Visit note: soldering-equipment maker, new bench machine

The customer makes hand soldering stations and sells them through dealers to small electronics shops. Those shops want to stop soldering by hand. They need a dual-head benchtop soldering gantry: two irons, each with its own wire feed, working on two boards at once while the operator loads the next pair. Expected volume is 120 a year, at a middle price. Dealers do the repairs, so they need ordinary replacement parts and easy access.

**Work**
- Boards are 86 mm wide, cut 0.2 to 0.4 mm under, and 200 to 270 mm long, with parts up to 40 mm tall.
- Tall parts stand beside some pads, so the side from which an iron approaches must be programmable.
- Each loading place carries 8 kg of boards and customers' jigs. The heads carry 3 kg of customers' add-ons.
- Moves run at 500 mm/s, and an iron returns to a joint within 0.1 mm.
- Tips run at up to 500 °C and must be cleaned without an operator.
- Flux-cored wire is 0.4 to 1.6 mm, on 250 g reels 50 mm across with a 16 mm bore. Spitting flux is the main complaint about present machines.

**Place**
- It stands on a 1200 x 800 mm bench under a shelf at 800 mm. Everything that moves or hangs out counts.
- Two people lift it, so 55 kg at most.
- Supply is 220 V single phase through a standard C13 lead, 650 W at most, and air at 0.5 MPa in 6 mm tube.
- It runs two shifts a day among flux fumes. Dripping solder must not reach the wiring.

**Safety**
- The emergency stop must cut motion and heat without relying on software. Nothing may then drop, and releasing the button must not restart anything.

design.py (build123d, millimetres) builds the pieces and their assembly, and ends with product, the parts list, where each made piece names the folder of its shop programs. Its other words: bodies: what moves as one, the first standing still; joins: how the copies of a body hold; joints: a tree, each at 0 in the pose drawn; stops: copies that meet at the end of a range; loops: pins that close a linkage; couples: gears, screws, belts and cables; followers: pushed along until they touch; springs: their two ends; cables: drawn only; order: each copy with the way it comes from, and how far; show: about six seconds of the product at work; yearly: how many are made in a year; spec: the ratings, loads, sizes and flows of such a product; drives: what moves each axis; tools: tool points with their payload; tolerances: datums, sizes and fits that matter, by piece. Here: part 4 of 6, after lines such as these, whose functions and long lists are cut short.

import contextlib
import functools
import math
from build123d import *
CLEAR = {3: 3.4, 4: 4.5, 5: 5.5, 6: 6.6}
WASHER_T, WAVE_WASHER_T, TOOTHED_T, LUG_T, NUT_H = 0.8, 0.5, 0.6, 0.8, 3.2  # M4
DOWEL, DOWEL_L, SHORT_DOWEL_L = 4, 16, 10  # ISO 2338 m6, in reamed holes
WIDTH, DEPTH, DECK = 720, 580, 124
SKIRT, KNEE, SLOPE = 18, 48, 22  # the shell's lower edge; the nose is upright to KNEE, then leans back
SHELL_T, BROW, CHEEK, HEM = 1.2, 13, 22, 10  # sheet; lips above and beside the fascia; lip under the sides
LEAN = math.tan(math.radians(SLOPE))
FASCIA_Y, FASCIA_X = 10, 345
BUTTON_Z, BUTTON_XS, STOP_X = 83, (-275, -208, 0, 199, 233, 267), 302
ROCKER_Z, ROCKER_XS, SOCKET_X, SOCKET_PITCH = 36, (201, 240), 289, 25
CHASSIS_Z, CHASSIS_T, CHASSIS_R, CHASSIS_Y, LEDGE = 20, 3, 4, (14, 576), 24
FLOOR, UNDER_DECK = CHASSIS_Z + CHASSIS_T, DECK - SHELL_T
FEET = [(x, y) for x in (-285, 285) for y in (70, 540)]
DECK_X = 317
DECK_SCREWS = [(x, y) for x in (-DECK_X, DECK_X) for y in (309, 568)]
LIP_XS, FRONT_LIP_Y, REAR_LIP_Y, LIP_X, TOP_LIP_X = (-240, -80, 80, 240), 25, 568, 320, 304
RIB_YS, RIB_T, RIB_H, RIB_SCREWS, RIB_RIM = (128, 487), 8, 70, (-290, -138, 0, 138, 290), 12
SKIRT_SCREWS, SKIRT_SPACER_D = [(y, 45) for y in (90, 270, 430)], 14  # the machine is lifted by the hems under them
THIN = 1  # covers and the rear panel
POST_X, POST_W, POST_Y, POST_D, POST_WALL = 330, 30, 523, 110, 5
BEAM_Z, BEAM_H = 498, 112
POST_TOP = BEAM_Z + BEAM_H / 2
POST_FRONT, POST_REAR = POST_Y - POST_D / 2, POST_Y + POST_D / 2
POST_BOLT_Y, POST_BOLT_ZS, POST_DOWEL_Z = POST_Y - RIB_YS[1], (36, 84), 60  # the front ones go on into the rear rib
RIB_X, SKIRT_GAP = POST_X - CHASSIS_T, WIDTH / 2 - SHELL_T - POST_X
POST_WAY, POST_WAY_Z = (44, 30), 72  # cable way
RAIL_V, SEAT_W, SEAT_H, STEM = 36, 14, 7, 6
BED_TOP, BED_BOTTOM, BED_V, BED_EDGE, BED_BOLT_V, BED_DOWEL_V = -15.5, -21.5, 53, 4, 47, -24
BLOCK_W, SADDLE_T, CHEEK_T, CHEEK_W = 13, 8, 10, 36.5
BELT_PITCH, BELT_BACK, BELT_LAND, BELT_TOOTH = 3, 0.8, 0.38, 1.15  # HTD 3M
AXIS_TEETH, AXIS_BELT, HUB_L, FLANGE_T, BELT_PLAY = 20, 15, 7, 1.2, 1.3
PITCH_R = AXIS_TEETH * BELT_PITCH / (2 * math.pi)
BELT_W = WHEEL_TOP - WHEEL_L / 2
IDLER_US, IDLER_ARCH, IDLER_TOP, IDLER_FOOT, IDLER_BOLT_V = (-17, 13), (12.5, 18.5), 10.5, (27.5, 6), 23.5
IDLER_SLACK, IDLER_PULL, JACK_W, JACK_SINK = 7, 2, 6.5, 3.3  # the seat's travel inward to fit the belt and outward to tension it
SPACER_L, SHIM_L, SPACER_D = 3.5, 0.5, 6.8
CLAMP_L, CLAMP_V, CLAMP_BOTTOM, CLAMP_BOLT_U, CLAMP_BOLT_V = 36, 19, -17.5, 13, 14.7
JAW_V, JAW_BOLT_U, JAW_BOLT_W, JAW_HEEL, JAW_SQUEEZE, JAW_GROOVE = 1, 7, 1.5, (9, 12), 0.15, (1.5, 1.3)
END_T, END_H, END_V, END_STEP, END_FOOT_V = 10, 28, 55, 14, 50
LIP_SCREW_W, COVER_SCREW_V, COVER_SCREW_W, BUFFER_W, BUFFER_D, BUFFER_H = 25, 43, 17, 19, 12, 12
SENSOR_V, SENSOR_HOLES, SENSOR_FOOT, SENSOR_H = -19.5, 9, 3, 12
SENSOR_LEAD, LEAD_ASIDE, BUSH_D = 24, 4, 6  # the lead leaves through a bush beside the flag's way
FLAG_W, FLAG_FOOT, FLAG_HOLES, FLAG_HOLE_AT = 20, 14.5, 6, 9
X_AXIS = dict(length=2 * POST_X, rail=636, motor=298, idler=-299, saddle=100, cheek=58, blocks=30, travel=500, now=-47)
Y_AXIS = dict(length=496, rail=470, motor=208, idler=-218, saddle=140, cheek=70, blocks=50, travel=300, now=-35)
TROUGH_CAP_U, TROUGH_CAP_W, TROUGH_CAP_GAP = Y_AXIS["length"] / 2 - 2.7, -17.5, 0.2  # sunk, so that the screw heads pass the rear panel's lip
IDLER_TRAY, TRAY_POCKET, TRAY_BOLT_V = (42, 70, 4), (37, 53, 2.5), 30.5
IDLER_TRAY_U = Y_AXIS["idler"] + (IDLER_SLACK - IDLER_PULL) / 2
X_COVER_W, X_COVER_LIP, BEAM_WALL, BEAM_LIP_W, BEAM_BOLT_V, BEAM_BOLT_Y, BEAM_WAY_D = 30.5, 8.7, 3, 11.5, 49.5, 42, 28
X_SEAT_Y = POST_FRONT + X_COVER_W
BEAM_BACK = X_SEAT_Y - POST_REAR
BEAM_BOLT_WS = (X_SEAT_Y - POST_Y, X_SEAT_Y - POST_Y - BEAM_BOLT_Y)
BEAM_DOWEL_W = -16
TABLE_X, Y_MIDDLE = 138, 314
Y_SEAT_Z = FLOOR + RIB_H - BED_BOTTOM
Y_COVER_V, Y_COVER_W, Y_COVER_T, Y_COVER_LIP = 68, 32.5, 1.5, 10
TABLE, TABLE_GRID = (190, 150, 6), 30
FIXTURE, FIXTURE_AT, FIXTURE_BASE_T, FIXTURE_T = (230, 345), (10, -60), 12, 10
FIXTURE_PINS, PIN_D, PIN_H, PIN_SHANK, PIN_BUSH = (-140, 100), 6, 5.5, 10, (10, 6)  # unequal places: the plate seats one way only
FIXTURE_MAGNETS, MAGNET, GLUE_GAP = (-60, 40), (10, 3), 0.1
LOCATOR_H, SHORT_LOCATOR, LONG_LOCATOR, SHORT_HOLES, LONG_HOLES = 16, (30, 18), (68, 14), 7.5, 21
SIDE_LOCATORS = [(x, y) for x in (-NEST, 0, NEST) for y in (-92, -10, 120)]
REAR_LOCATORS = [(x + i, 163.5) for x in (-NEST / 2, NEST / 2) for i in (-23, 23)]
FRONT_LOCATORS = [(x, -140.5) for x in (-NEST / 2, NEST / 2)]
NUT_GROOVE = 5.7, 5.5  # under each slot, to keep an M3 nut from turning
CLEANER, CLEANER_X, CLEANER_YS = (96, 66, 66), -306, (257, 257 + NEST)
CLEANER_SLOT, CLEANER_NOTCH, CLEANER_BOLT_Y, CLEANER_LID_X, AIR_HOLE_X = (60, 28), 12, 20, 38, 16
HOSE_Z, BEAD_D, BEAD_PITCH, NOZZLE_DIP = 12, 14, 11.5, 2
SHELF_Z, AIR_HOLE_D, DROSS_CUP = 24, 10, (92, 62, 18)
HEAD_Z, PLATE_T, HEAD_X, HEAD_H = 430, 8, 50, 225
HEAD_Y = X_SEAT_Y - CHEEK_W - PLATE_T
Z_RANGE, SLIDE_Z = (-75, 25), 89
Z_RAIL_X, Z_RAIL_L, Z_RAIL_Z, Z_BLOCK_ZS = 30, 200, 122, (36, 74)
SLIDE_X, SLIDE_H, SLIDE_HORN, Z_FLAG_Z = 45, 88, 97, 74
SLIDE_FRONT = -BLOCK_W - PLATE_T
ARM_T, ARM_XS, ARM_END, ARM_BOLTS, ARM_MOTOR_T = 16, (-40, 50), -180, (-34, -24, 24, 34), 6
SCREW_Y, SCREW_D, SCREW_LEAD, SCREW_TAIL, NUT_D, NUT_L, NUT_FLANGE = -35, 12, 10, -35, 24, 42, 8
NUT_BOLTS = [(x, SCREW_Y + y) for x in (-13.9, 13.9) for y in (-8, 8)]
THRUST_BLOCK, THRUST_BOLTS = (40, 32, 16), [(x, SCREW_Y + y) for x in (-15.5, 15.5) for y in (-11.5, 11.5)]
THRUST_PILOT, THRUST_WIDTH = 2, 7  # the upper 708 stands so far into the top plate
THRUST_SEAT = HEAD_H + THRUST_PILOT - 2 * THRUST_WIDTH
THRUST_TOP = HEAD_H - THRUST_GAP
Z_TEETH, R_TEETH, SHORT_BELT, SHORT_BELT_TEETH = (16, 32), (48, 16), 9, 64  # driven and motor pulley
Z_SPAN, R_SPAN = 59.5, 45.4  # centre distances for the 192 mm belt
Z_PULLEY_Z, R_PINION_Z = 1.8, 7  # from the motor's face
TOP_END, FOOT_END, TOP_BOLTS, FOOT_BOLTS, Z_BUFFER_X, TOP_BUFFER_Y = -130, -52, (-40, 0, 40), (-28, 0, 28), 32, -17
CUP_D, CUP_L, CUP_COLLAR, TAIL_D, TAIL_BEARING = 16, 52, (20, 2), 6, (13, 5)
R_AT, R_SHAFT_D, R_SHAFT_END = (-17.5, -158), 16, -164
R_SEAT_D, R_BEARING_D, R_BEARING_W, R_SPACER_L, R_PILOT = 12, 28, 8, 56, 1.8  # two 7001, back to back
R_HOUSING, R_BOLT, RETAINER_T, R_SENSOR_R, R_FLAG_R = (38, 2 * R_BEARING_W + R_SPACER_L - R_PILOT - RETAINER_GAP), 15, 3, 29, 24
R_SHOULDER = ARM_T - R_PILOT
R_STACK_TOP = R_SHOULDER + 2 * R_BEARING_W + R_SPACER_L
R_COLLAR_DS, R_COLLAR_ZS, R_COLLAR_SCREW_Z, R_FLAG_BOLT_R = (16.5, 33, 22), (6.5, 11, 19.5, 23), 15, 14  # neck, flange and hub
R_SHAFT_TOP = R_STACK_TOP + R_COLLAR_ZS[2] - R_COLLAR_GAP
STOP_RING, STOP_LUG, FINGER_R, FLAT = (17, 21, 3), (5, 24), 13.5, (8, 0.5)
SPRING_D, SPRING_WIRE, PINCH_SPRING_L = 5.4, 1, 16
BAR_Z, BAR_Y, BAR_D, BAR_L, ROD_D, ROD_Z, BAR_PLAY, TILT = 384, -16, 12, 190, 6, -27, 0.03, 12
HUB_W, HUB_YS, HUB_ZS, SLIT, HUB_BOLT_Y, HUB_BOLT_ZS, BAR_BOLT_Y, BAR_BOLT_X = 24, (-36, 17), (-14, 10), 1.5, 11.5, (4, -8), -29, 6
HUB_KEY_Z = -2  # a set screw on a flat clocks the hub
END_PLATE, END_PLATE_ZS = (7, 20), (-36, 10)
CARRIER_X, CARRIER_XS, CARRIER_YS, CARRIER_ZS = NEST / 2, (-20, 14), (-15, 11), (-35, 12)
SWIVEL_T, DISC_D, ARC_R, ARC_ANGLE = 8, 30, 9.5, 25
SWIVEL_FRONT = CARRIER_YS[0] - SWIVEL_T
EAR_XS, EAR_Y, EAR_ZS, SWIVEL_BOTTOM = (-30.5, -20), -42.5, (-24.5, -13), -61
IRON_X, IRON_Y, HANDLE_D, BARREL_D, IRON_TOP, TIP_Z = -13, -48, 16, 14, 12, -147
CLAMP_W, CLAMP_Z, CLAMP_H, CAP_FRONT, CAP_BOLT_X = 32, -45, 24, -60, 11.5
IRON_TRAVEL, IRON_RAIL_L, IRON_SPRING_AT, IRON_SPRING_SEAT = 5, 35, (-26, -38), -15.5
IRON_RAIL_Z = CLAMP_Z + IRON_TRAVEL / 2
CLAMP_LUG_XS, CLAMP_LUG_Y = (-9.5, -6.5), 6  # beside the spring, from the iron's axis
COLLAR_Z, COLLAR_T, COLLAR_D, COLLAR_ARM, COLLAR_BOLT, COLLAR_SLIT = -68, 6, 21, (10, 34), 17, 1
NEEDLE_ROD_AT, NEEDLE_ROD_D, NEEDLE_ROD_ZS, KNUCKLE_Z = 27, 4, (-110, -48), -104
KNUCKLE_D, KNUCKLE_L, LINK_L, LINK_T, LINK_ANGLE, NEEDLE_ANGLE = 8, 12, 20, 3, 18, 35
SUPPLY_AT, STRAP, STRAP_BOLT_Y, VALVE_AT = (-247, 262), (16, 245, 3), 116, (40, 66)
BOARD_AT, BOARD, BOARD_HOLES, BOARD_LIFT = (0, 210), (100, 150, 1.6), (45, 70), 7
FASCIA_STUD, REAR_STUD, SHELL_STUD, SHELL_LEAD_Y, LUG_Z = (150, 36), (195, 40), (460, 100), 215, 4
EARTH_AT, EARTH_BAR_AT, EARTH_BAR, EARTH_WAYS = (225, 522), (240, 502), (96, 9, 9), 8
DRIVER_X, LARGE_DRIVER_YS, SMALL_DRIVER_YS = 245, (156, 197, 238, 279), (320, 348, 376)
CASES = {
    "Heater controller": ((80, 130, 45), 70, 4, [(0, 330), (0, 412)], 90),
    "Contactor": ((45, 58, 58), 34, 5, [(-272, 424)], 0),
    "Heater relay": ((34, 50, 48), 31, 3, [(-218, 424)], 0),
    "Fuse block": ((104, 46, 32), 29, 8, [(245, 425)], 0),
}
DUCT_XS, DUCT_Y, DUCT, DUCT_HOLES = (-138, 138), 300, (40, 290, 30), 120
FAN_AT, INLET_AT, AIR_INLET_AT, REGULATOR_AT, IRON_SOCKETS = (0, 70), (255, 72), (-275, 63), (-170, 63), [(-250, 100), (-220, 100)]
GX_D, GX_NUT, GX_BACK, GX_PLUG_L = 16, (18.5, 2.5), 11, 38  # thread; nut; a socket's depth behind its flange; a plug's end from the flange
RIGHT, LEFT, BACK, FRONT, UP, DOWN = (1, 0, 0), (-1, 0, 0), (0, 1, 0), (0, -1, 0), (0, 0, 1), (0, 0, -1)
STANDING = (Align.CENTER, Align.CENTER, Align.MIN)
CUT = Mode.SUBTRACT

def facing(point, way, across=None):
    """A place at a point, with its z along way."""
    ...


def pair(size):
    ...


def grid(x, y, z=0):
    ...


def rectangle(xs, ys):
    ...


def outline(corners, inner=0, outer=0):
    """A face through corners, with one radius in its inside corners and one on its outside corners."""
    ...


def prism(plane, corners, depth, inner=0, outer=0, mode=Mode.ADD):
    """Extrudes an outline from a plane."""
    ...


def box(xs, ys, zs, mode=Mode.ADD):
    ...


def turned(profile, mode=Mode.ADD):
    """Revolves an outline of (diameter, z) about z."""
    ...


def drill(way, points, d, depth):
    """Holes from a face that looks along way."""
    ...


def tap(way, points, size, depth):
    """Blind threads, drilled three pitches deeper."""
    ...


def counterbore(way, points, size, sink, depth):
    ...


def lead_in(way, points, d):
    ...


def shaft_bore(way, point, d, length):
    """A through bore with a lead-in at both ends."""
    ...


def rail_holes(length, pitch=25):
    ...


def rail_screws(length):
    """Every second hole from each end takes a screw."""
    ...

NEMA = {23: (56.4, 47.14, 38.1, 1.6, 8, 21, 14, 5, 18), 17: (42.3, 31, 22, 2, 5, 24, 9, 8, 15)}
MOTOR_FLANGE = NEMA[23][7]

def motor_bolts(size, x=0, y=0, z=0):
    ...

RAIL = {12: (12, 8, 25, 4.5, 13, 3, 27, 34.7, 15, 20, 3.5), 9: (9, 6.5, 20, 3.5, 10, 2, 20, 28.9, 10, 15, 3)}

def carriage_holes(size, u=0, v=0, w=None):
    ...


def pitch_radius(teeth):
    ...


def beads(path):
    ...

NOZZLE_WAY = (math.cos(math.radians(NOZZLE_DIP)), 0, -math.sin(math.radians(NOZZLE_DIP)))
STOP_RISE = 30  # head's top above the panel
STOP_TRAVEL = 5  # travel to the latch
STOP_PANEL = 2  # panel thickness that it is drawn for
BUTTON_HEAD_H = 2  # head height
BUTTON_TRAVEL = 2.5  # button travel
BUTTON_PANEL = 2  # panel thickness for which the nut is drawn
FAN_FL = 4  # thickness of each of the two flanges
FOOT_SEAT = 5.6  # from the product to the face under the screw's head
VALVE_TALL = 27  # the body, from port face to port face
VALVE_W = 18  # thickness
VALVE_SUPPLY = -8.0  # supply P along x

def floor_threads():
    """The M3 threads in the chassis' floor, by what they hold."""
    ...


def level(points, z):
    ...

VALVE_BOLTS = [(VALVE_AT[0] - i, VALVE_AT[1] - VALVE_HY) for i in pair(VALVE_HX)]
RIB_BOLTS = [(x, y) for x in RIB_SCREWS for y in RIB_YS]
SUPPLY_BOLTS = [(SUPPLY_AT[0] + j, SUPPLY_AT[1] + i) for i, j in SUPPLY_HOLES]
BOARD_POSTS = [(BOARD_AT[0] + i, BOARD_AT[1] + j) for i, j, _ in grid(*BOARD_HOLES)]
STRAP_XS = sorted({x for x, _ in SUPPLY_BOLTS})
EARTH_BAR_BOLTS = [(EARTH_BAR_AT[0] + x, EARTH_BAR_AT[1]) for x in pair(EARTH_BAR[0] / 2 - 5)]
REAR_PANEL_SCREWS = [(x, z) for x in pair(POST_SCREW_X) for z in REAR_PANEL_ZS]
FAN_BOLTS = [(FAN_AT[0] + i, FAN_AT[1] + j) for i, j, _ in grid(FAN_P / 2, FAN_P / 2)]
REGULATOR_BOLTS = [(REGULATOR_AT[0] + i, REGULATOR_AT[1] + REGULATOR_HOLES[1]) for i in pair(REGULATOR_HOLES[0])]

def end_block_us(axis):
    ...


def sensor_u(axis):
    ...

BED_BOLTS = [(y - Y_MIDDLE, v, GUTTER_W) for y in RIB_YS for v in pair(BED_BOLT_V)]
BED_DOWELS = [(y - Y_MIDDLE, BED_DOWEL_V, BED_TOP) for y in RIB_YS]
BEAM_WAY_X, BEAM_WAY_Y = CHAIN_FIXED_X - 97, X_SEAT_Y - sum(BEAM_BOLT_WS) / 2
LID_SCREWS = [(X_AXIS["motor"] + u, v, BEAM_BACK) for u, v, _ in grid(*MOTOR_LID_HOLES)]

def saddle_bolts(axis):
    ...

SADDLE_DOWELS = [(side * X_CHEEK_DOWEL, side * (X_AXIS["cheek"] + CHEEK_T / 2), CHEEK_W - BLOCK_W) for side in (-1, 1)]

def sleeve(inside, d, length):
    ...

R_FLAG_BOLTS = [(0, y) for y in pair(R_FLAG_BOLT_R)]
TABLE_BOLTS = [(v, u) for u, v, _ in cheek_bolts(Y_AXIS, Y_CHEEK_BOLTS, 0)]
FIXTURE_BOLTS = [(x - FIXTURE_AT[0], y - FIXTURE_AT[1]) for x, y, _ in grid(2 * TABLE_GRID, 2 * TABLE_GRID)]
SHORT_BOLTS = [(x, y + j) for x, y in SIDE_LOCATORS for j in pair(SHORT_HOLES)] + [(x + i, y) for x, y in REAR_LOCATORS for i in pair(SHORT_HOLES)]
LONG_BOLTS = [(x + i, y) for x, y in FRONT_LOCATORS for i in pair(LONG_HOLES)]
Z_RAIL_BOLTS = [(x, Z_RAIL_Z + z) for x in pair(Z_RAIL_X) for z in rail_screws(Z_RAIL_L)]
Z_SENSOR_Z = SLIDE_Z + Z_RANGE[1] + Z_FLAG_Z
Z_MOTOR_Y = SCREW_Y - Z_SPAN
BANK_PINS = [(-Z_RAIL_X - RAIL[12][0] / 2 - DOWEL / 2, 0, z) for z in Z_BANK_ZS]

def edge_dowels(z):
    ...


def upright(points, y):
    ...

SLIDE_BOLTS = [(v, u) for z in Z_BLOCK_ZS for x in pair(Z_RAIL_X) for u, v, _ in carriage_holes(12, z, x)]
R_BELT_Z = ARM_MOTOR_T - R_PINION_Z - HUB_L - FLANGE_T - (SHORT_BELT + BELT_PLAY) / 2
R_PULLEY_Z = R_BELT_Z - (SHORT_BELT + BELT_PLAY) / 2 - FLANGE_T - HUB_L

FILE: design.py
# ======== Crossbar and irons ========

def make_hub():
    """Two slit clamps, for the R shaft and the crossbar; z = 0 is the crossbar's axis."""
    half, (low, high) = HUB_W / 2, HUB_ZS
    with BuildPart() as hub:
        prism(Plane.XY.offset(low), rectangle(pair(half), HUB_YS), high - low, outer=2)
        shaft_bore(UP, (0, 0, high), R_SEAT_D, high - low)
        drill(LEFT, [(-half, 0, HUB_KEY_Z)], 4, half)
        drill(RIGHT, [(half, BAR_Y, 0)], BAR_D, HUB_W)
        lead_in(RIGHT, [(half, BAR_Y, 0)], BAR_D)
        box(pair(SLIT / 2), (0, HUB_YS[1]), HUB_ZS, CUT)
        box(pair(half), (HUB_YS[0], BAR_Y), pair(SLIT / 2), CUT)
        drill(RIGHT, [(half, HUB_BOLT_Y, z) for z in HUB_BOLT_ZS], 4, HUB_W)
        counterbore(RIGHT, [(half, HUB_BOLT_Y, z) for z in HUB_BOLT_ZS], 4, 4, half)
        drill(UP, [(x, BAR_BOLT_Y, high) for x in pair(BAR_BOLT_X)], 4, high - low)
        counterbore(UP, [(x, BAR_BOLT_Y, high) for x in pair(BAR_BOLT_X)], 4, 4, high)
    return hub.part


def rod(d, length):
    with BuildPart() as part:
        Cylinder(d / 2, length, align=STANDING)
        chamfer(part.edges().filter_by(GeomType.CIRCLE), 0.5)
    return part.part


def make_crossbar():
    return rod(BAR_D - BAR_PLAY, BAR_L)


def make_guide_rod():
    return rod(ROD_D - BAR_PLAY, BAR_L)


def rod_bores(x, length):
    shaft_bore(RIGHT, (x, 0, 0), BAR_D, length)
    shaft_bore(RIGHT, (x, 0, ROD_Z), ROD_D, length)


def make_end_plate():
    thick, width = END_PLATE
    with BuildPart() as plate:
        prism(Plane.YZ.offset(-thick / 2), rectangle(pair(width / 2), END_PLATE_ZS), thick, outer=3)
        rod_bores(thick / 2, thick)
        drill(FRONT, [(0, -width / 2, z) for z in (0, ROD_Z)], 4, width / 2)
    return plate.part


def make_iron_carrier():
    """It slides on both rods and is locked by the screw on top."""
    left, right = CARRIER_XS
    with BuildPart() as carrier:
        prism(Plane.YZ.offset(left), rectangle(CARRIER_YS, CARRIER_ZS), right - left, outer=2)
        rod_bores(right, right - left)
        drill(FRONT, [(x, CARRIER_YS[0], 0) for x in (0, ARC_R)], 4, -CARRIER_YS[0])
        drill(UP, [(0, 0, CARRIER_ZS[1])], 4, CARRIER_ZS[1])
    return carrier.part


def make_iron_swivel():
    """It turns about its middle screw and is locked in the arc; its ear holds the spring and ends the slide's travel."""
    left, right = EAR_XS
    with BuildPart() as swivel:
        with BuildSketch(Plane.XZ.offset(-CARRIER_YS[0])) as plate:
            Circle(DISC_D / 2)
            add(outline([(left, SWIVEL_BOTTOM), (-2, SWIVEL_BOTTOM), (-2, 0), (-10, 0), (right, EAR_ZS[1]), (left, EAR_ZS[1])], inner=3.5))
            fillet([v for v in plate.vertices() if v.X < 0 and v.Y < -1 and abs(math.hypot(v.X, v.Y) - DISC_D / 2) < 0.01], 3.5)
            SlotArc(CenterArc((0, 0), ARC_R, -ARC_ANGLE, 2 * ARC_ANGLE), CLEAR[4], mode=CUT)
        extrude(amount=SWIVEL_T)
        prism(Plane.XZ.offset(-SWIVEL_FRONT), rectangle(EAR_XS, EAR_ZS), SWIVEL_FRONT - EAR_Y)
        drill(FRONT, [(0, SWIVEL_FRONT, 0)], CLEAR[4], SWIVEL_T)
        drill(FRONT, [(IRON_X, SWIVEL_FRONT, IRON_RAIL_Z + z) for z in rail_holes(IRON_RAIL_L, RAIL[9][2])], 3, SWIVEL_T)
        counterbore(DOWN, [(*IRON_SPRING_AT, EAR_ZS[0])], 3, IRON_SPRING_SEAT - EAR_ZS[0], EAR_ZS[1] - EAR_ZS[0])
    return swivel.part


CLAMP_BACK = SWIVEL_FRONT - RAIL[9][4] - IRON_Y
CLAMP_GAP = 0.25
CLAMP_BOLTS = [(v, u) for u, v, _ in carriage_holes(9)]


def clamp_half(ys):
    prism(Plane.XY.offset(-CLAMP_H / 2), rectangle(pair(CLAMP_W / 2), ys), CLAMP_H)
    drill(UP, [(0, 0, CLAMP_H / 2)], HANDLE_D, CLAMP_H)


def make_iron_clamp():
    """From the iron's axis. The lug on top meets the swivel's ear, and keeps the carriage's end cap off it."""
    with BuildPart() as clamp:
        clamp_half((CLAMP_GAP, CLAMP_BACK))
        box(CLAMP_LUG_XS, (CLAMP_LUG_Y, CLAMP_BACK), (CLAMP_H / 2, EAR_ZS[0] - CLAMP_Z - IRON_TRAVEL))
        counterbore(FRONT, upright(CLAMP_BOLTS, 0), 3, CLAMP_BACK - 3.5, CLAMP_BACK)
        tap(FRONT, [(x, CLAMP_GAP, 0) for x in pair(CAP_BOLT_X)], 3, 8)
        tap(UP, [(IRON_SPRING_AT[0] - IRON_X, IRON_SPRING_AT[1] - IRON_Y, CLAMP_H / 2)], 3, 6)
    return clamp.part


def make_clamp_cap():
    front = CAP_FRONT - IRON_Y
    with BuildPart() as cap:
        clamp_half((front, -CLAMP_GAP))
        counterbore(FRONT, [(x, front, 0) for x in pair(CAP_BOLT_X)], 3, 3.3, -front)
    return cap.part


IRON_SPRING_L, IRON_SPRING_WIRE = IRON_SPRING_SEAT - CLAMP_Z - CLAMP_H / 2, 0.5


def make_iron_spring():
    return sleeve(SPRING_D - 2 * IRON_SPRING_WIRE, SPRING_D, IRON_SPRING_L)


def make_needle_collar():
    """One screw across the slit clamps both the iron's barrel and the needle rod."""
    half, length = COLLAR_ARM[0] / 2, COLLAR_ARM[1]
    with BuildPart() as collar:
        with BuildSketch() as plate:
            Circle(COLLAR_D / 2)
            add(outline(rectangle(pair(half), (-length, 0)), outer=2))
            fillet([v for v in plate.vertices() if abs(abs(v.X) - half) < 0.01 and abs(math.hypot(v.X, v.Y) - COLLAR_D / 2) < 0.01], 3.5)
        extrude(amount=COLLAR_T)
        Hole(BARREL_D / 2)
        drill(UP, [(0, -NEEDLE_ROD_AT, COLLAR_T)], NEEDLE_ROD_D, COLLAR_T)
        box(pair(COLLAR_SLIT / 2), (-length, 0), (0, COLLAR_T), CUT)
        drill(RIGHT, [(half, -COLLAR_BOLT, COLLAR_T / 2)], 3, 2 * half)
        drill(RIGHT, [(half, -COLLAR_BOLT, COLLAR_T / 2)], CLEAR[3], half)
    return collar.part


def make_needle_rod():
    return rod(NEEDLE_ROD_D, NEEDLE_ROD_ZS[1] - NEEDLE_ROD_ZS[0])


def make_knuckle():
    """Along z: a screw in one end locks the rod or needle, one in the other clamps the link."""
    low, high = pair(KNUCKLE_L / 2)
    with BuildPart() as knuckle:
        turned([(3, low), (KNUCKLE_D, low), (KNUCKLE_D, high), (3, high)])
        drill(BACK, [(0, KNUCKLE_D / 2, 0)], NEEDLE_ROD_D + 0.1, KNUCKLE_D)
    return knuckle.part


def make_needle_link():
    with BuildPart() as link:
        with BuildSketch():
            SlotCenterToCenter(LINK_L, KNUCKLE_D)
        extrude(amount=LINK_T)
        drill(UP, [(x, 0, LINK_T) for x in pair(LINK_L / 2)], 3.2, LINK_T)
    return link.part


# ======== Assembly, in the order of building ========

PLACES, BODIES, JOINS, JOINTS, COUPLES, STOPS, SPRINGS, DRIVES, FOLLOWERS = {}, {"frame": []}, [], [], [], [], [], [], []
STEPS, LOOPS = [[]], []
HERE = Location()
LOCKED = ", thread lock"


def copies(piece, part):
    return [place * part for place in PLACES[piece]]


class Bench:
    """Puts pieces together in one frame and on one body."""

    def __init__(self, frame=HERE, body="frame"):
        self.frame, self.body = frame, body

    def on(self, body):
        return Bench(self.frame, body)

    def moved(self, place):
        return Bench(self.frame * place, self.body)

    def point(self, *local):
        return [round(c, 4) for c in (self.frame * Pos(*local)).position]

    def way(self, local):
        return [round(c, 6) for c in (self.frame * Pos(*local)).position - self.frame.position]

    def copy(self, piece, place=HERE):
        PLACES.setdefault(piece, []).append(self.frame * place)
        name = f"{piece}-{len(PLACES[piece])}"
        BODIES.setdefault(self.body, []).append(name)
        return name

    def step(self, names, way, travel):
        STEPS[-1].append({"put": names, "from": self.way(way), "travel": travel} if way else {"put": names, "in_place": "wound"})
        return names

    def put(self, piece, place=HERE, way=UP, travel=30):
        return self.step([self.copy(piece, place)], way, travel)[0]

    def put_all(self, piece, places, way=UP, travel=30):
        return self.step([self.copy(piece, place) for place in places], way, travel)

    def unit(self, pieces, place, way, travel):
        return self.step([self.copy(piece, place) for piece in pieces], way, travel)

    def screw(self, kind, d, length, way, points, lock=""):
        return self.put_all(f"{kind} screw M{d}x{length}{lock}", [facing(p, way) for p in points], way, length + 5)

    def nut(self, size, way, points):
        return self.put_all(f"Nut {size}", [facing(p, way) for p in points], way, 15)

    def bearing(self, size, place, way, travel, inner, outer):
        return self.step([self.on(inner).copy(f"Inner ring {size}", place), self.on(outer).copy(f"Outer ring {size}", place)], way, travel)

    def belt(self, piece, place):
        """An endless belt is laid over the flanges while its motor or idler is slid in, and tensioned before that is screwed tight"""
        return self.put(piece, place, None)

    def dowels(self, host, way, points, proud=0, length=DOWEL_L):
        """They are driven into a face that looks along way, until they stand so proud of it."""
        for pin in self.put_all(f"Dowel {DOWEL}x{length}", [facing(Vector(p) + (proud - length) * Vector(way), way) for p in points], way, length + 5):
            join(pin, host, "press")

    def sockets(self, places, wall):
        """GX16, each with its nut behind the wall."""
        self.put_all("GX socket", places, tuple(places[0].z_axis.direction), 20)
        self.put_all("GX nut", [place * Pos(0, 0, -wall - GX_NUT[1]) for place in places], tuple(-places[0].z_axis.direction), 15)

    @contextlib.contextmanager
    def group(self, name, way, travel):
        STEPS.append([])
        yield
        steps = STEPS.pop()
        STEPS[-1].append({"group": name, "steps": steps})
        self.step([f"@{name}"], way, travel)

    def joint(self, name, kind, moves, at, axis, **words):
        JOINTS.append({"name": name, "type": kind, "on": self.body, "moves": moves, "at": self.point(*at), "axis": self.way(axis), **words})


def join(first, second, how):
    JOINS.append([first, second, how])


def pulley_turns(teeth_1, teeth_2, span):
    """The turns at which the grooves of both pulleys take the teeth of their belt."""
    r1, r2 = pitch_radius(teeth_1), pitch_radius(teeth_2)
    a = math.asin((r1 - r2) / span)
    run = span * math.cos(a)
    turns = (math.pi / 2 - a + BELT_PITCH / 2 / r1, math.pi / 2 - a + (run - BELT_PITCH / 2) / r2)
    return [math.degrees(turn) % (360 / teeth) for turn, teeth in zip(turns, (teeth_1, teeth_2))]


def motor(bench, frame, place, turn, rotor, way, travel):
    """Gives the stator and the shaft."""
    names = [bench.copy(f"Motor {frame} caps", place), bench.copy(f"Motor {frame} stator", place), bench.on(rotor).copy(f"Motor {frame} shaft", place * Rot(0, 0, turn))]
    return bench.step(names, way, travel)[1:]


def pulley(bench, piece, bore, screw, way=UP, travel=30):
    """A pulley, and its set screw on the flat of the shaft."""
    name = bench.put(piece, HERE, way, travel)
    bench.screw("Set", 3, screw, BACK, [(0, bore / 2 - 0.5 + screw, HUB_L / 2)], LOCKED)
    return name


def roller(bench, piece, name, body):
    """A roller on two 685 with a spacer between them, the lower one on z = 0."""
    with bench.group(name, UP, 30):
        wheel = bench.on(body).put(piece)
        join(wheel, bench.bearing("685", HERE, DOWN, 12, bench.body, body)[1], "press")
        bench.put("Bearing spacer", Pos(0, 0, 5))
        join(wheel, bench.bearing("685", Pos(0, 0, 5 + SPACER_L), UP, 12, bench.body, body)[1], "press")
    return wheel


base = Bench()


def earth_lug(bench, z, turn=0):
    """One wire's lug, a toothed washer and a nut of its own; gives the height above them."""
    bench.put("Earth lug", Pos(0, 0, z) * Rot(0, 0, turn), UP, 15)
    bench.put("Toothed washer", Pos(0, 0, z + LUG_T), UP, 15)
    bench.nut("M4", UP, [(0, 0, z + LUG_T + TOOTHED_T)])
    return z + LUG_T + TOOTHED_T + NUT_H


def build_chassis():
    """The pan, with feet, ribs, posts and the main earth stud; gives the ribs and the posts."""
    chassis = base.put("Chassis", Pos(0, 0, CHASSIS_Z))
    for standoff in base.put_all("Standoff", [Pos(p) for p in level(BOARD_POSTS, CHASSIS_Z)], DOWN):
        join(standoff, chassis, "press")
    ribs = [base.put("Cross rib", Pos(0, y, FLOOR), way, 140) for y, way in zip(RIB_YS, (FRONT, BACK))]
    base.screw("Cap", 4, 10, DOWN, level(RIB_BOLTS, CHASSIS_Z))
    for foot in level(FEET, CHASSIS_Z):
        base.unit(["Foot", "Foot washer"], Pos(foot), DOWN, 30)
    base.screw("Cap", 6, 16, DOWN, level(FEET, CHASSIS_Z - FOOT_SEAT))
    base.nut("M6", UP, level(FEET, FLOOR))
    base.put("Post grommet", facing((-POST_X, POST_Y, POST_WAY_Z), RIGHT), RIGHT, 10)
    base.put("Wall grommet", facing((RIB_X, SHELL_LEAD_Y, SHELL_STUD[1]), RIGHT), RIGHT, 10)
    posts = []
    for side in (-1, 1):
        way, inward, web = (side, 0, 0), (-side, 0, 0), POST_X + POST_WALL
        base.screw("Cap", 5, 12, way, [(side * POST_X, RIB_YS[0], z) for z in POST_BOLT_ZS])
        base.put_all("Skirt spacer", [facing((side * POST_X, y, z), way) for y, z in SKIRT_SCREWS], way)
        base.put_all("Cap screw M5x12" + LOCKED, [facing((side * RIB_X, y, z), inward) for y, z in SKIRT_SCREWS], inward, 2 * LEDGE)
        posts.append(base.put("Post", Pos(side * POST_X, POST_Y, FLOOR) * Rot(0, 0, 90 - 90 * side), way))
        base.put("Post foot", Pos(side * web, POST_Y, FLOOR) * Rot(0, 0, 90 - 90 * side), way)
        for y, length, dowel, proud in ((-POST_BOLT_Y, 20, DOWEL_L, 0), (POST_BOLT_Y, 16, SHORT_DOWEL_L, 1)):
            base.screw("Cap", 5, length, way, [(side * (web + (THIN if z < POST_WAY_Z else 0)), POST_Y + y, z) for z in POST_BOLT_ZS])
            base.dowels(posts[-1], way, [(side * web, POST_Y + y, POST_DOWEL_Z)], proud, dowel)
        base.nut("M5", inward, [(side * RIB_X, POST_Y + POST_BOLT_Y, z) for z in POST_BOLT_ZS])
    stud = base.moved(Pos(*EARTH_AT, FLOOR))
    stud.screw("Cap", 4, 16, DOWN, [(0, 0, -CHASSIS_T)])
    stud.put("Toothed washer", HERE, UP, 15)
    earth_lug(stud, earth_lug(stud, TOOTHED_T, -90), 90)  # the inlet's earth first, then the link to the earth bar
    base.put("Earth bar", Pos(*EARTH_BAR_AT, FLOOR))
    base.screw("Cap", 4, 12, DOWN, level(EARTH_BAR_BOLTS, CHASSIS_Z))
    base.put_all("Toothed washer", [Pos(p) for p in level(EARTH_BAR_BOLTS, FLOOR + 3)], UP, 15)
    base.nut("M4", UP, level(EARTH_BAR_BOLTS, FLOOR + 3 + TOOTHED_T))
    return ribs, posts


def build_electrics():
    """All of it is screwed to the floor and wired from above, before the shell goes on."""
    threads = floor_threads()
    valve = base.moved(Pos(*VALVE_AT, FLOOR) * Rot(0, 0, 180))
    with valve.group("valve", UP, 110):
        valve.unit(["Valve body", "Valve ends", "Valve coil"], HERE, UP, 30)
        valve.put("Twin fitting", facing((0, VALVE_TALL / 2, VALVE_W / 2), BACK), BACK)
        valve.put("Valve fitting", facing((VALVE_SUPPLY, -VALVE_TALL / 2, VALVE_W / 2), FRONT), FRONT)
    base.screw("Cap", 3, 25, DOWN, level(VALVE_BOLTS, CHASSIS_Z))
    base.nut("M3", UP, level(VALVE_BOLTS, FLOOR + VALVE_W))
    with base.group("supply", UP, 110):
        base.unit(["Power supply", "Terminal cover"], Pos(*SUPPLY_AT, FLOOR + STRAP[2]) * Rot(0, 0, 90), UP, 40)
        base.put_all("Supply strap", [Pos(x, SUPPLY_AT[1], FLOOR) for x in STRAP_XS], DOWN)
        base.screw("Button", 4, 6, DOWN, level(SUPPLY_BOLTS, FLOOR))
    base.screw("Cap", 3, 6, UP, level(threads["Supply strap"], FLOOR + STRAP[2]))
    base.put("Control board", Pos(*BOARD_AT, FLOOR + BOARD_LIFT), UP, 110)
    base.screw("Button", 3, 6, UP, level(BOARD_POSTS, FLOOR + BOARD_LIFT + BOARD[2]))
    for piece, places, turn in (
        ("Large driver", [(DRIVER_X, y) for y in LARGE_DRIVER_YS], 0),
        ("Small driver", [(DRIVER_X, y) for y in SMALL_DRIVER_YS], 0),
        *[(piece, *case[3:]) for piece, case in CASES.items()],
    ):
        base.put_all(piece, [Pos(p) * Rot(0, 0, turn) for p in level(places, FLOOR)], UP, 110)
        base.screw("Cap", 3, 6, UP, level(threads[piece], FLOOR + 3))
    base.put_all("Wiring duct", [Pos(x, DUCT_Y, FLOOR) for x in DUCT_XS], UP, 110)
    base.screw("Button", 3, 5, UP, level(threads["Wiring duct"], FLOOR + 2))


def on_slope(x):
    """The place of a button on the fascia."""
    return facing((x, FASCIA_Y + (BUTTON_Z - KNEE) * LEAN, BUTTON_Z), (0, -math.cos(math.radians(SLOPE)), math.sin(math.radians(SLOPE))))


BUTTONS = ("left start button", "left feed button", "reset button", "right feed button", "pause button", "right start button")
SOCKET = facing((SOCKET_X, FASCIA_Y, ROCKER_Z), FRONT)
STUDS = [base.moved(facing(*place)) for place in ((*upright([FASCIA_STUD], FASCIA_Y + SHELL_T), BACK, DOWN), (*upright([REAR_STUD], POST_REAR - THIN), FRONT, DOWN), ((WIDTH / 2 - SHELL_T, *SHELL_STUD), LEFT, DOWN))]
REAR = facing((0, POST_REAR, 0), FRONT)


def earth_stud(stud, panel):
    """A lug between two nuts."""
    join(stud.put("Weld stud"), panel, "weld")  # welded on before the panel is coated, and masked
    stud.nut("M4", UP, [(0, 0, LUG_Z - NUT_H)])
    earth_lug(stud, LUG_Z)


def build_panels():
    with base.group("fascia", FRONT, 80):
        fascia = base.put("Fascia", facing((0, FASCIA_Y + SHELL_T, 0), FRONT))
        earth_stud(STUDS[0], fascia)
        for x, name in zip(BUTTON_XS, BUTTONS):
            button = base.moved(on_slope(x))
            button.step([button.copy("Button body"), button.on(name).copy("Button")], UP, 45)
            button.put("Button nut", Pos(0, 0, BUTTON_PANEL - SHELL_T), DOWN, 40)
            button.joint(name, "slide", name, (0, 0, BUTTON_HEAD_H), DOWN, range=[0, BUTTON_TRAVEL])
        stop = base.moved(on_slope(STOP_X))
        stop.step([stop.copy("Stop body"), stop.on("stop button").copy("Stop head")], UP, 30)
        stop.joint("stop button", "slide", "stop button", (0, 0, STOP_RISE), DOWN, range=[0, STOP_TRAVEL])
        stop.put("Stop nut", Pos(0, 0, STOP_PANEL - SHELL_T), DOWN, 20)
        stop.put("Stop contacts", HERE, DOWN, 20)
        for x in ROCKER_XS:
            join(base.unit(["Rocker housing", "Rocker"], facing((x, FASCIA_Y, ROCKER_Z), FRONT), FRONT, 30)[0], fascia, "snap")
        socket = base.moved(SOCKET)
        socket.put("Pendant socket", HERE, DOWN, 15)
        socket.put_all("Jack screw", [Pos(x, 0) for x in pair(SOCKET_PITCH / 2)], UP, 10)
    base.screw("Button", 3, 5, DOWN, [(x, FRONT_LIP_Y, CHASSIS_Z - SHELL_T) for x in LIP_XS])
    rear = base.moved(REAR)
    with rear.group("rear panel", DOWN, 60):
        panel = rear.put("Rear panel")
        earth_stud(STUDS[1], panel)
        rear.unit(["Fan frame", "Fan rotor"], Pos(*FAN_AT, THIN), UP, 30)
        for way, bolts in ((LEFT, FAN_BOLTS[:2]), (RIGHT, FAN_BOLTS[2:])):
            rear.put_all("Nut M4", [Pos(p) for p in level(bolts, THIN + FAN_FL)], way, 15)
        rear.screw("Button", 4, 10, DOWN, level(FAN_BOLTS, 0))
        join(rear.unit(["Mains inlet", "Mains switch"], facing((*INLET_AT, 0), DOWN), DOWN, 40)[0], panel, "snap")
        rear.sockets([facing(p, DOWN) for p in level(IRON_SOCKETS, 0)], THIN)
        rear.put("Air inlet", facing((*AIR_INLET_AT, 0), DOWN), DOWN, 20)
        rear.nut("M12x1.5", UP, level([AIR_INLET_AT], THIN))
        base.put("Regulator", Pos(*upright([REGULATOR_AT], POST_REAR)), BACK)
        rear.screw("Button", 4, 8, DOWN, level(REGULATOR_BOLTS, -3))
        rear.nut("M4", UP, level(REGULATOR_BOLTS, THIN))
    rear.screw("Button", 3, 6, DOWN, level(REAR_PANEL_SCREWS, 0))
    base.screw("Button", 3, 5, DOWN, [(x, REAR_LIP_Y, CHASSIS_Z - THIN) for x in LIP_XS])


def build_shell():
    with base.group("shell", FRONT, DEPTH + 20):
        earth_stud(STUDS[2], base.put("Base shell", Pos(0, 0, UNDER_DECK)))
    base.screw("Button", 3, 5, UP, level(DECK_SCREWS, DECK))
    for way in (LEFT, RIGHT):
        base.screw("Button", 5, 10, way, [(way[0] * WIDTH / 2, y, z) for y, z in SKIRT_SCREWS])


def build_drive(bench, name, axis, kind, bed):
    """Rails, motor, belt, saddle and end blocks on a bed; the saddle is the body called name."""
    rotor, idler, slide = f"{name} rotor", f"{name} idler", bench.moved(Pos(axis["now"], 0)).on(name)
    span = axis["motor"] - axis["idler"]
    idler_turn, turn = pulley_turns(AXIS_TEETH, AXIS_TEETH, span)
    bench.put_all(f"{kind} rail", [Pos(0, v) for v in pair(RAIL_V)])
    bench.screw("Cap", 3, 8, UP, [(u, v, RAIL[12][1] - RAIL[12][3]) for u in rail_screws(axis["rail"]) for v in pair(RAIL_V)])
    with bench.group(f"{name} motor", DOWN, 90):
        stator, shaft = motor(bench, "57x56", Pos(axis["motor"], 0, BED_BOTTOM), turn, rotor, DOWN, 30)
        turning, radius = bench.on(rotor).moved(Pos(axis["motor"], 0, BELT_W) * Rot(0, 0, turn)), NEMA[23][4] / 2
        wheel = turning.put("Axis pulley")
        turning.screw("Set", 4, 4, BACK, [(0, radius - 0.5 + 4, 0)], LOCKED)
        turning.screw("Set", 4, 3, RIGHT, [(radius + 3, 0, 0)], LOCKED)
    bench.screw("Cap", 4, 10, DOWN, motor_bolts(23, axis["motor"], 0, BED_BOTTOM - MOTOR_FLANGE), LOCKED)
    join(bench.put("Lead bush", Pos(sensor_u(axis) + SENSOR_LEAD, SENSOR_V - LEAD_ASIDE, BED_TOP)), bed, "snap")
    bench.put("Home sensor", Pos(sensor_u(axis), SENSOR_V, BED_TOP))
    bench.screw("Cap", 3, 8, UP, [(sensor_u(axis) + u, SENSOR_V, BED_TOP + SENSOR_FOOT) for u in pair(SENSOR_HOLES)])
    seat = bench.moved(Pos(axis["idler"], 0))
    with seat.group(f"{name} idler seat", UP, 40):
        seat.put("Idler seat")
        other, _ = seat.step([seat.on(idler).copy("Idler", Pos(0, 0, BELT_W) * Rot(0, 0, idler_turn)), seat.copy("Idler hub", Pos(0, 0, 2 * BELT_W))], DOWN, 30)
        seat.screw("Button", 5, 30, DOWN, [(0, 0, 2 * BELT_W)], LOCKED)
    belt = bench.belt(f"{kind} belt", Pos(axis["idler"], 0, BELT_W))
    with bench.group(f"{name} clamp", UP, 40):  # slid down over the belt with its screws slack, and drawn tight with a key
        grip = Pos(0, PITCH_R + BELT_BACK, BLOCK_W)
        slide.put("Belt clamp", grip, BACK)
        jaw = slide.put("Belt jaw", grip, FRONT)
        slide.screw("Cap", 3, 16, FRONT, [(u, JAW_V, JAW_BOLT_W) for u in pair(JAW_BOLT_U)], LOCKED)
    for u in pair(axis["blocks"]):
        slide.put_all("Carriage 12", [Pos(u, v) for v in pair(RAIL_V)], RIGHT if u > 0 else LEFT, axis["rail"])
    with slide.group(f"{name} saddle", UP, 40):
        saddle_copy = slide.put(f"{kind} saddle", Pos(0, 0, BLOCK_W))
        slide.put("Axis flag", facing((0, SENSOR_V, BLOCK_W), DOWN, LEFT), DOWN)
        slide.screw("Button", 3, 5, DOWN, [(u, SENSOR_V + FLAG_HOLE_AT, BLOCK_W - THIN) for u in pair(FLAG_HOLES)])
    slide.screw("Cap", 3, 8, UP, level(saddle_bolts(axis), BLOCK_W + SADDLE_T - 3))
    slide.screw("Cap", 4, 12, UP, [(u, CLAMP_BOLT_V, BLOCK_W + SADDLE_T - 4) for u in pair(CLAMP_BOLT_U)])
    ends = [side * (axis["length"] / 2 - END_T - BUFFER_H - axis["saddle"] / 2) - axis["now"] for side in (-1, 1)]
    for u, way, end in zip(end_block_us(axis), (RIGHT, LEFT), ends):
        bench.put("End block", Pos(u, 0))
        bench.screw("Cap", 3, 30, UP, [(u, v, END_H - 4) for v in pair(RAIL_V)])
        buffer = bench.put("Buffer", facing((u + way[0] * END_T / 2, 0, BUFFER_W), way), way, 10)
        STOPS.append({"joint": name, "at": end, "between": [saddle_copy, buffer]})
    bench.screw("Cap", 3, 16, LEFT, [(JACK_SINK - axis["length"] / 2, 0, JACK_W)])  # it draws each run of the belt to 65 N
    seat.screw("Cap", 4, 12, UP, [(0, v, BED_TOP + IDLER_FOOT[1]) for v in pair(IDLER_BOLT_V)])
    bench.joint(name, "slide", name, (axis["now"], 0, BLOCK_W), RIGHT, range=ends)  # from buffer to buffer; the controller stops short of them
    bench.joint(rotor, "hinge", rotor, (axis["motor"], 0, BELT_W), UP)
    bench.joint(idler, "hinge", idler, (axis["idler"], 0, BELT_W), UP)
    COUPLES.append({"follows": rotor, "drive": name, "ratio": -360 / (AXIS_TEETH * BELT_PITCH), "between": [wheel, jaw], "belt": belt})
    COUPLES.append({"follows": idler, "drive": rotor, "between": [other, wheel], "belt": belt})
    DRIVES.append({"joint": name, "by": [stator, shaft], "rated": 60, "peak": 120, "speed": 500})
    return saddle_copy


TOOLS = []


def build_table(name, x):
    bed = base.moved(Pos(x, Y_MIDDLE, Y_SEAT_Z) * Rot(0, 0, 90))
    for rib, dowel in zip(RIBS, BED_DOWELS):
        bed.dowels(rib, UP, [dowel])
    with bed.group(f"{name} axis", UP, 100):
        build_drive(bed, name, Y_AXIS, "Y", bed.put("Y bed"))
        bed.put("Idler tray", Pos(IDLER_TRAY_U, 0, BED_BOTTOM), DOWN)
        bed.screw("Button", 3, 8, DOWN, [(IDLER_TRAY_U, v, BED_BOTTOM - IDLER_TRAY[2]) for v in pair(TRAY_BOLT_V)])
        for side in (-1, 1):
            bed.put("Trough cap", Pos(side * TROUGH_CAP_U, 0) * Rot(0, 0, 90 - 90 * side), (side, 0, 0))
            bed.screw("Button", 3, 6, (side, 0, 0), [(side * (TROUGH_CAP_U + THIN), v, TROUGH_CAP_W) for v in pair(RAIL_V)])
    bed.screw("Cap", 4, 12, UP, BED_BOLTS)
    bed.put("Y cover", Pos(0, 0, Y_COVER_W - Y_COVER_T), UP, 40)
    for way in (LEFT, RIGHT):
        bed.screw("Button", 3, 6, way, [(way[0] * (Y_AXIS["length"] / 2 + Y_COVER_T), v, COVER_SCREW_W) for v in pair(COVER_SCREW_V)])
    table = Bench(Pos(x, Y_MIDDLE + Y_AXIS["now"], Y_SEAT_Z + CHEEK_W), name)
    table.put("Table")
    table.screw("Button", 4, 12, UP, level(TABLE_BOLTS, TABLE[2] - 2.5))
    fixture = table.moved(Pos(*FIXTURE_AT, TABLE[2]))
    holder = fixture.put("Fixture base")
    fixture.screw("Cap", 4, 12, UP, level(FIXTURE_BOLTS, FIXTURE_BASE_T - 5))
    for piece, y in zip(("Round pin", "Diamond pin"), FIXTURE_PINS):
        join(fixture.put(piece, Pos(0, y, FIXTURE_BASE_T)), holder, "glue")
    for magnet in fixture.put_all("Magnet 10x3", [Pos(0, y, FIXTURE_BASE_T - GLUE_GAP - MAGNET[1]) for y in FIXTURE_MAGNETS]):
        join(magnet, holder, "glue")
    top = fixture.moved(Pos(0, 0, FIXTURE_BASE_T + FIXTURE_T))
    with top.group(f"{name} fixture plate", UP, 30):
        plate = top.put("Fixture plate", Pos(0, 0, -FIXTURE_T))
        for piece, ys in (("Pin bush", FIXTURE_PINS), ("Magnet 10x3", FIXTURE_MAGNETS)):
            for insert in top.put_all(piece, [Pos(0, y, GLUE_GAP - FIXTURE_T) for y in ys], DOWN):
                join(insert, plate, "glue")
        top.put_all("Short locator", [*[Pos(p) * Rot(0, 0, 90) for p in SIDE_LOCATORS], *[Pos(p) for p in REAR_LOCATORS]])
        top.put_all("Long locator", [Pos(p) for p in FRONT_LOCATORS])
        top.screw("Cap", 3, 20, UP, level(SHORT_BOLTS + LONG_BOLTS, LOCATOR_H - 4))
        top.put_all("Nut M3", [facing(p, DOWN, BACK) for p in level(LONG_BOLTS, NUT_GROOVE[1] - FIXTURE_T)], DOWN, 15)
    join(plate, holder, "rests")  # the magnets draw it down with 40 N more
    TOOLS.append({"on": plate, "at": top.point(0, 0, 0), "payload_kg": 8})


def build_cleaner(y, hose, path):
    cleaner, (length, width, high) = base.moved(Pos(CLEANER_X, y, DECK)), CLEANER
    with cleaner.group(hose.lower(), UP, 30):
        tray = cleaner.put("Cleaner tray")
        join(cleaner.put("Clinch nut", facing((CLEANER_LID_X, 0, high - 2 * THIN), DOWN), DOWN, 10), tray, "press")
        parts = [cleaner.copy("Hose base", facing((-length / 2, 0, HOSE_Z), LEFT)), cleaner.copy(hose), cleaner.copy("Hose nozzle", facing(beads(path)[-1], NOZZLE_WAY, BACK))]
        cleaner.step(parts, LEFT, 40)
        cleaner.nut("M12x1.5", RIGHT, [(THIN - length / 2, 0, HOSE_Z)])
    cleaner.screw("Button", 3, 6, UP, [(-DECK_X - CLEANER_X, j, THIN) for j in pair(CLEANER_BOLT_Y)])
    cleaner.put("Deck grommet", Pos(AIR_HOLE_X, 0, -SHELL_T), UP, 10)
    shelf, aside = cleaner.copy("Cleaner shelf", Pos(0, 0, SHELF_Z)), FRONT if y == CLEANER_YS[0] else BACK
    STEPS[-1].append({"put": [shelf], "path": [[0, 0, SHELF_Z], [0, aside[1] * width, 0]]})
    join(shelf, tray, "rests")
    join(cleaner.put("Dross cup", Pos(0, 0, SHELF_Z + THIN), aside, width), shelf, "rests")
    cleaner.put("Cleaner lid", Pos(0, 0, high - THIN), UP, 110)
    cleaner.screw("Button", 3, 5, UP, [(CLEANER_LID_X, 0, high)])


beam = base.moved(facing((0, X_SEAT_Y, BEAM_Z), FRONT))

def build_bridge():
    with beam.group("beam", BACK, 160):
        carrier = build_drive(beam, "X", X_AXIS, "X", beam.put("Beam"))
        beam.put("Motor lid", Pos(X_AXIS["motor"], 0, BEAM_BACK - THIN), DOWN)
        beam.screw("Button", 3, 4, DOWN, level(LID_SCREWS, BEAM_BACK - THIN))
        base.put("Beam grommet", Pos(BEAM_WAY_X, BEAM_WAY_Y, POST_TOP - BEAM_WALL), UP, 10)
        beam.put("Beam cover", Pos(0, 0, X_COVER_W - THIN))
        for way in (FRONT, BACK):
            beam.screw("Button", 3, 6, way, [(u, way[1] * BEAM_H / 2, LIP_SCREW_W) for u in end_block_us(X_AXIS)])
    for post, way in zip(POSTS, (LEFT, RIGHT)):
        beam.screw("Cap", 5, 16, way, [(way[0] * (POST_X + POST_WALL), v, w) for v in pair(BEAM_BOLT_V) for w in BEAM_BOLT_WS])
        beam.dowels(post, way, [(way[0] * (POST_X + POST_WALL), v, BEAM_DOWEL_W) for v in pair(RAIL_V)])
    beam.moved(Pos(X_AXIS["now"], 0, BLOCK_W)).on("X").dowels(carrier, UP, SADDLE_DOWELS, PLATE_T)


head = Bench(Pos(X_AXIS["now"], HEAD_Y, HEAD_Z), "X")
lift = head.moved(Pos(0, 0, SLIDE_Z)).on("Z")
spindle = lift.moved(Pos(R_AT))
bar = Bench(Pos(X_AXIS["now"] + R_AT[0], HEAD_Y + R_AT[1], BAR_Z), "R")
FLIP = Rot(0, 180, 0)


def build_r_drive():
    """The crossbar's shaft in its bearings on the slide's arm, with motor, belt, stop and home sensor."""
    _, motor_turn = pulley_turns(*R_TEETH, R_SPAN)
    turning, seat, deck = spindle.on("R"), R_SHOULDER + R_BEARING_W, R_STACK_TOP + RETAINER_T
    with spindle.group("R housing", UP, 30):
        spindle.put("R housing", Pos(0, 0, ARM_T))
        spindle.bearing("7001", Pos(0, 0, R_SHOULDER), DOWN, 15, "R", "Z")
        spindle.put("R outer spacer", Pos(0, 0, seat), UP, R_HOUSING[1])
        turning.put("R inner spacer", Pos(0, 0, seat), UP, R_HOUSING[1])
        spindle.bearing("7001", Pos(0, 0, seat + R_SPACER_L), UP, 15, "R", "Z")
    spindle.screw("Cap", 4, 25, DOWN, grid(R_BOLT, R_BOLT))
    face = spindle.moved(Pos(R_SPAN, 0, ARM_MOTOR_T))
    with face.group("R motor", UP, 40):
        stator, shaft = motor(face, "42x48", FLIP, -motor_turn, "R rotor", UP, 40)
        pinion = pulley(face.on("R rotor").moved(Pos(0, 0, -R_PINION_Z) * Rot(0, 0, motor_turn) * FLIP), "R motor pulley", 5, 4)
    face.screw("Cap", 3, 10, DOWN, motor_bolts(17, 0, 0, -ARM_MOTOR_T))
    spindle.put("R retainer", Pos(0, 0, R_STACK_TOP))
    posts = spindle.screw("Cap", 4, 12, UP, grid(R_BOLT, R_BOLT, deck), LOCKED)
    turning.put("R shaft", HERE, DOWN, R_SHAFT_TOP + 10)
    ring = spindle.on("R stop").put("R stop ring", Pos(0, 0, deck))
    collar, (low, high, _, top) = turning.moved(Pos(0, 0, R_STACK_TOP)), R_COLLAR_ZS
    with collar.group("R collar", UP, 30):
        collar.put("R collar")
        finger = collar.screw("Cap", 3, 4, DOWN, [(FINGER_R, 0, low)], LOCKED)[0]
        collar.put("R flag", Pos(0, 0, high))
        collar.screw("Button", 3, 5, UP, level(R_FLAG_BOLTS, high + THIN))
    collar.screw("Cap", 5, 16, UP, [(0, 0, top)], LOCKED)
    collar.screw("Set", 4, 6, LEFT, [(FLAT[1] - R_SEAT_D / 2 - 6, 0, R_COLLAR_SCREW_Z)], LOCKED)
    spindle.put("R sensor", Pos(R_SENSOR_R, 0, deck) * Rot(0, 0, 90), RIGHT)
    spindle.screw("Cap", 3, 6, UP, [(R_SENSOR_R, y, deck + SENSOR_FOOT) for y in pair(SENSOR_HOLES)])
    wheel = pulley(turning.moved(Pos(0, 0, R_PULLEY_Z) * Rot(0, 0, 90)), "R pulley", R_SHAFT_D, 4, DOWN, -R_SHAFT_END)
    belt = spindle.belt("R belt", Pos(0, 0, R_BELT_Z))
    swing = round(45 - math.degrees(math.asin((STOP_LUG[0] + 7) / 2 / math.hypot(R_BOLT, R_BOLT))), 1)
    spindle.joint("R", "hinge", "R", (0, 0, ARM_T), UP, range=[-180, 180])  # the controller's limits, 5 degrees short of the stop
    spindle.joint("R stop", "hinge", "R stop", (0, 0, deck), UP, range=list(pair(swing)))
    face.joint("R rotor", "hinge", "R rotor", (0, 0, 0), UP)
    STOPS.extend({"joint": "R stop", "at": end, "between": [ring, post]} for end, post in zip((swing, -swing), posts))
    FOLLOWERS.append({"joint": "R stop", "between": [ring, finger], "pushed": True})
    COUPLES.append({"follows": "R rotor", "drive": "R", "between": [pinion, wheel], "belt": belt})
    DRIVES.append({"joint": "R", "by": [stator, shaft], "rated": 0.75, "peak": 1.5, "speed": 300})


def build_lift(back):
    """Z rails, slide, ball screw, top plate with motor and brake, and foot."""
    screw_turn, motor_turn = [turn - 90 for turn in pulley_turns(*Z_TEETH, Z_SPAN)]
    head.dowels(back, FRONT, BANK_PINS, SHORT_DOWEL_L - PLATE_T, SHORT_DOWEL_L)
    head.put_all("Z rail", [facing((x, 0, Z_RAIL_Z), FRONT, UP) for x in pair(Z_RAIL_X)], FRONT)
    head.screw("Cap", 3, 8, FRONT, upright(Z_RAIL_BOLTS, RAIL[12][3] - RAIL[12][1]))
    head.put("Home sensor", facing((0, 0, Z_SENSOR_Z), FRONT, UP), FRONT)
    head.screw("Cap", 3, 8, FRONT, [(0, -SENSOR_FOOT, Z_SENSOR_Z + z) for z in pair(SENSOR_HOLES)])
    for z in Z_BLOCK_ZS:
        lift.put_all("Carriage 12", [facing((x, 0, z), FRONT, UP) for x in pair(Z_RAIL_X)], UP, 130)
    with lift.group("Z slide", FRONT, 40):
        arm = lift.put("Slide arm")
        plate = lift.put("Slide plate", Pos(0, -BLOCK_W), BACK)
        lift.screw("Cap", 4, 12, BACK, [(x, -BLOCK_W - 4, ARM_T / 2) for x in ARM_BOLTS])
        lift.put("Z flag", facing((0, SLIDE_FRONT, Z_FLAG_Z), FRONT, DOWN), FRONT)
        lift.screw("Button", 3, 6, FRONT, [(FLAG_HOLE_AT, SLIDE_FRONT - THIN, Z_FLAG_Z + z) for z in pair(FLAG_HOLES)])
    lift.screw("Cap", 3, 8, FRONT, upright(SLIDE_BOLTS, SLIDE_FRONT + 3))
    build_r_drive()
    screw = head.moved(Pos(0, SCREW_Y)).on("Z screw")
    spindle_copy, nut = head.step([screw.copy("Ball screw", Rot(0, 0, screw_turn)), lift.copy("Ball nut", Pos(0, SCREW_Y))], DOWN, 280)
    lift.screw("Cap", 4, 16, DOWN, level(NUT_BOLTS, -NUT_FLANGE))
    join(screw.bearing("686", Pos(0, 0, SCREW_TAIL - TAIL_BEARING[1]), DOWN, 15, "Z screw", "X")[0], spindle_copy, "press")
    with head.group("thrust block", UP, 60):
        head.put("Thrust block", Pos(0, SCREW_Y, THRUST_TOP))
        for z in (THRUST_SEAT, THRUST_SEAT + THRUST_WIDTH):
            screw.bearing("708", Pos(0, 0, z), UP, 20, "Z screw", "X")
    screw.put("Nut M8x1" + LOCKED, Pos(0, 0, HEAD_H + THRUST_PILOT), UP, 35)
    head.dowels(back, UP, edge_dowels(HEAD_H), PLATE_T)
    head.dowels(back, DOWN, edge_dowels(0), PLATE_T)
    top = head.moved(Pos(0, 0, HEAD_H))
    face = top.moved(Pos(0, Z_MOTOR_Y))
    with top.group("top plate", UP, 120):
        top.put("Top plate")
        upper = top.put_all("Buffer", [facing((x, TOP_BUFFER_Y, 0), DOWN) for x in pair(Z_BUFFER_X)], DOWN, 10)
        with top.group("Z motor", DOWN, 40):
            stator, shaft = motor(face, "57x56 brake", HERE, motor_turn, "Z rotor", UP, 30)
            STEPS[-1][-1]["put"].append(face.copy("Motor brake"))
            pinion = pulley(face.on("Z rotor").moved(Pos(0, 0, Z_PULLEY_Z) * Rot(0, 0, motor_turn)), "Z motor pulley", 8, 6)
        face.screw("Cap", 4, 20, UP, motor_bolts(23, 0, 0, PLATE_T))
        face.nut("M4", DOWN, motor_bolts(23, 0, 0, -MOTOR_FLANGE))
    top.screw("Cap", 4, 16, UP, [(x, PLATE_T / 2, PLATE_T) for x in TOP_BOLTS])
    top.screw("Cap", 3, 16, UP, level(THRUST_BOLTS, PLATE_T))
    belt_z = HEAD_H + Z_PULLEY_Z + HUB_L + FLANGE_T + (SHORT_BELT + BELT_PLAY) / 2
    wheel = pulley(screw.moved(Pos(0, 0, belt_z + (SHORT_BELT + BELT_PLAY) / 2 + FLANGE_T + HUB_L) * Rot(0, 0, screw_turn) * FLIP), "Z pulley", 6, 4, DOWN)
    belt = head.belt("Z belt", Pos(0, SCREW_Y, belt_z) * Rot(0, 0, -90))
    with head.group("foot", DOWN, 60):
        head.put("Head foot", Pos(0, 0, -PLATE_T))
        head.put("Tail cup", Pos(0, SCREW_Y), UP, 60)
        head.screw("Set", 3, 6, FRONT, [(0, SCREW_Y - (CUP_D - BAR_PLAY) / 2 - 6, -(PLATE_T + CUP_COLLAR[1]) / 2)], LOCKED)
        lower = head.put_all("Buffer", [Pos(x, SCREW_Y) for x in pair(Z_BUFFER_X)], UP, 10)
    head.screw("Cap", 4, 16, DOWN, [(x, PLATE_T / 2, -PLATE_T) for x in FOOT_BOLTS])
    ends = [BUFFER_H - SLIDE_Z, HEAD_H - BUFFER_H - SLIDE_HORN - SLIDE_Z]
    head.joint("Z", "slide", "Z", (0, -BLOCK_W, SLIDE_Z), UP, range=ends)  # from buffer to buffer; the controller stops short of them
    head.joint("Z screw", "hinge", "Z screw", (0, SCREW_Y, HEAD_H), UP)
    face.joint("Z rotor", "hinge", "Z rotor", (0, 0, 0), UP)
    STOPS.extend([{"joint": "Z", "at": ends[0], "between": [arm, lower[0]]}, {"joint": "Z", "at": ends[1], "between": [plate, upper[0]]}])
    COUPLES.append({"follows": "Z screw", "drive": "Z", "ratio": -360 / SCREW_LEAD, "between": [spindle_copy, nut], "unit": True})
    COUPLES.append({"follows": "Z rotor", "drive": "Z screw", "between": [pinion, wheel], "belt": belt})
    DRIVES.append({"joint": "Z", "by": [stator, shaft], "rated": 105, "peak": 300, "speed": 500, "brake": True})
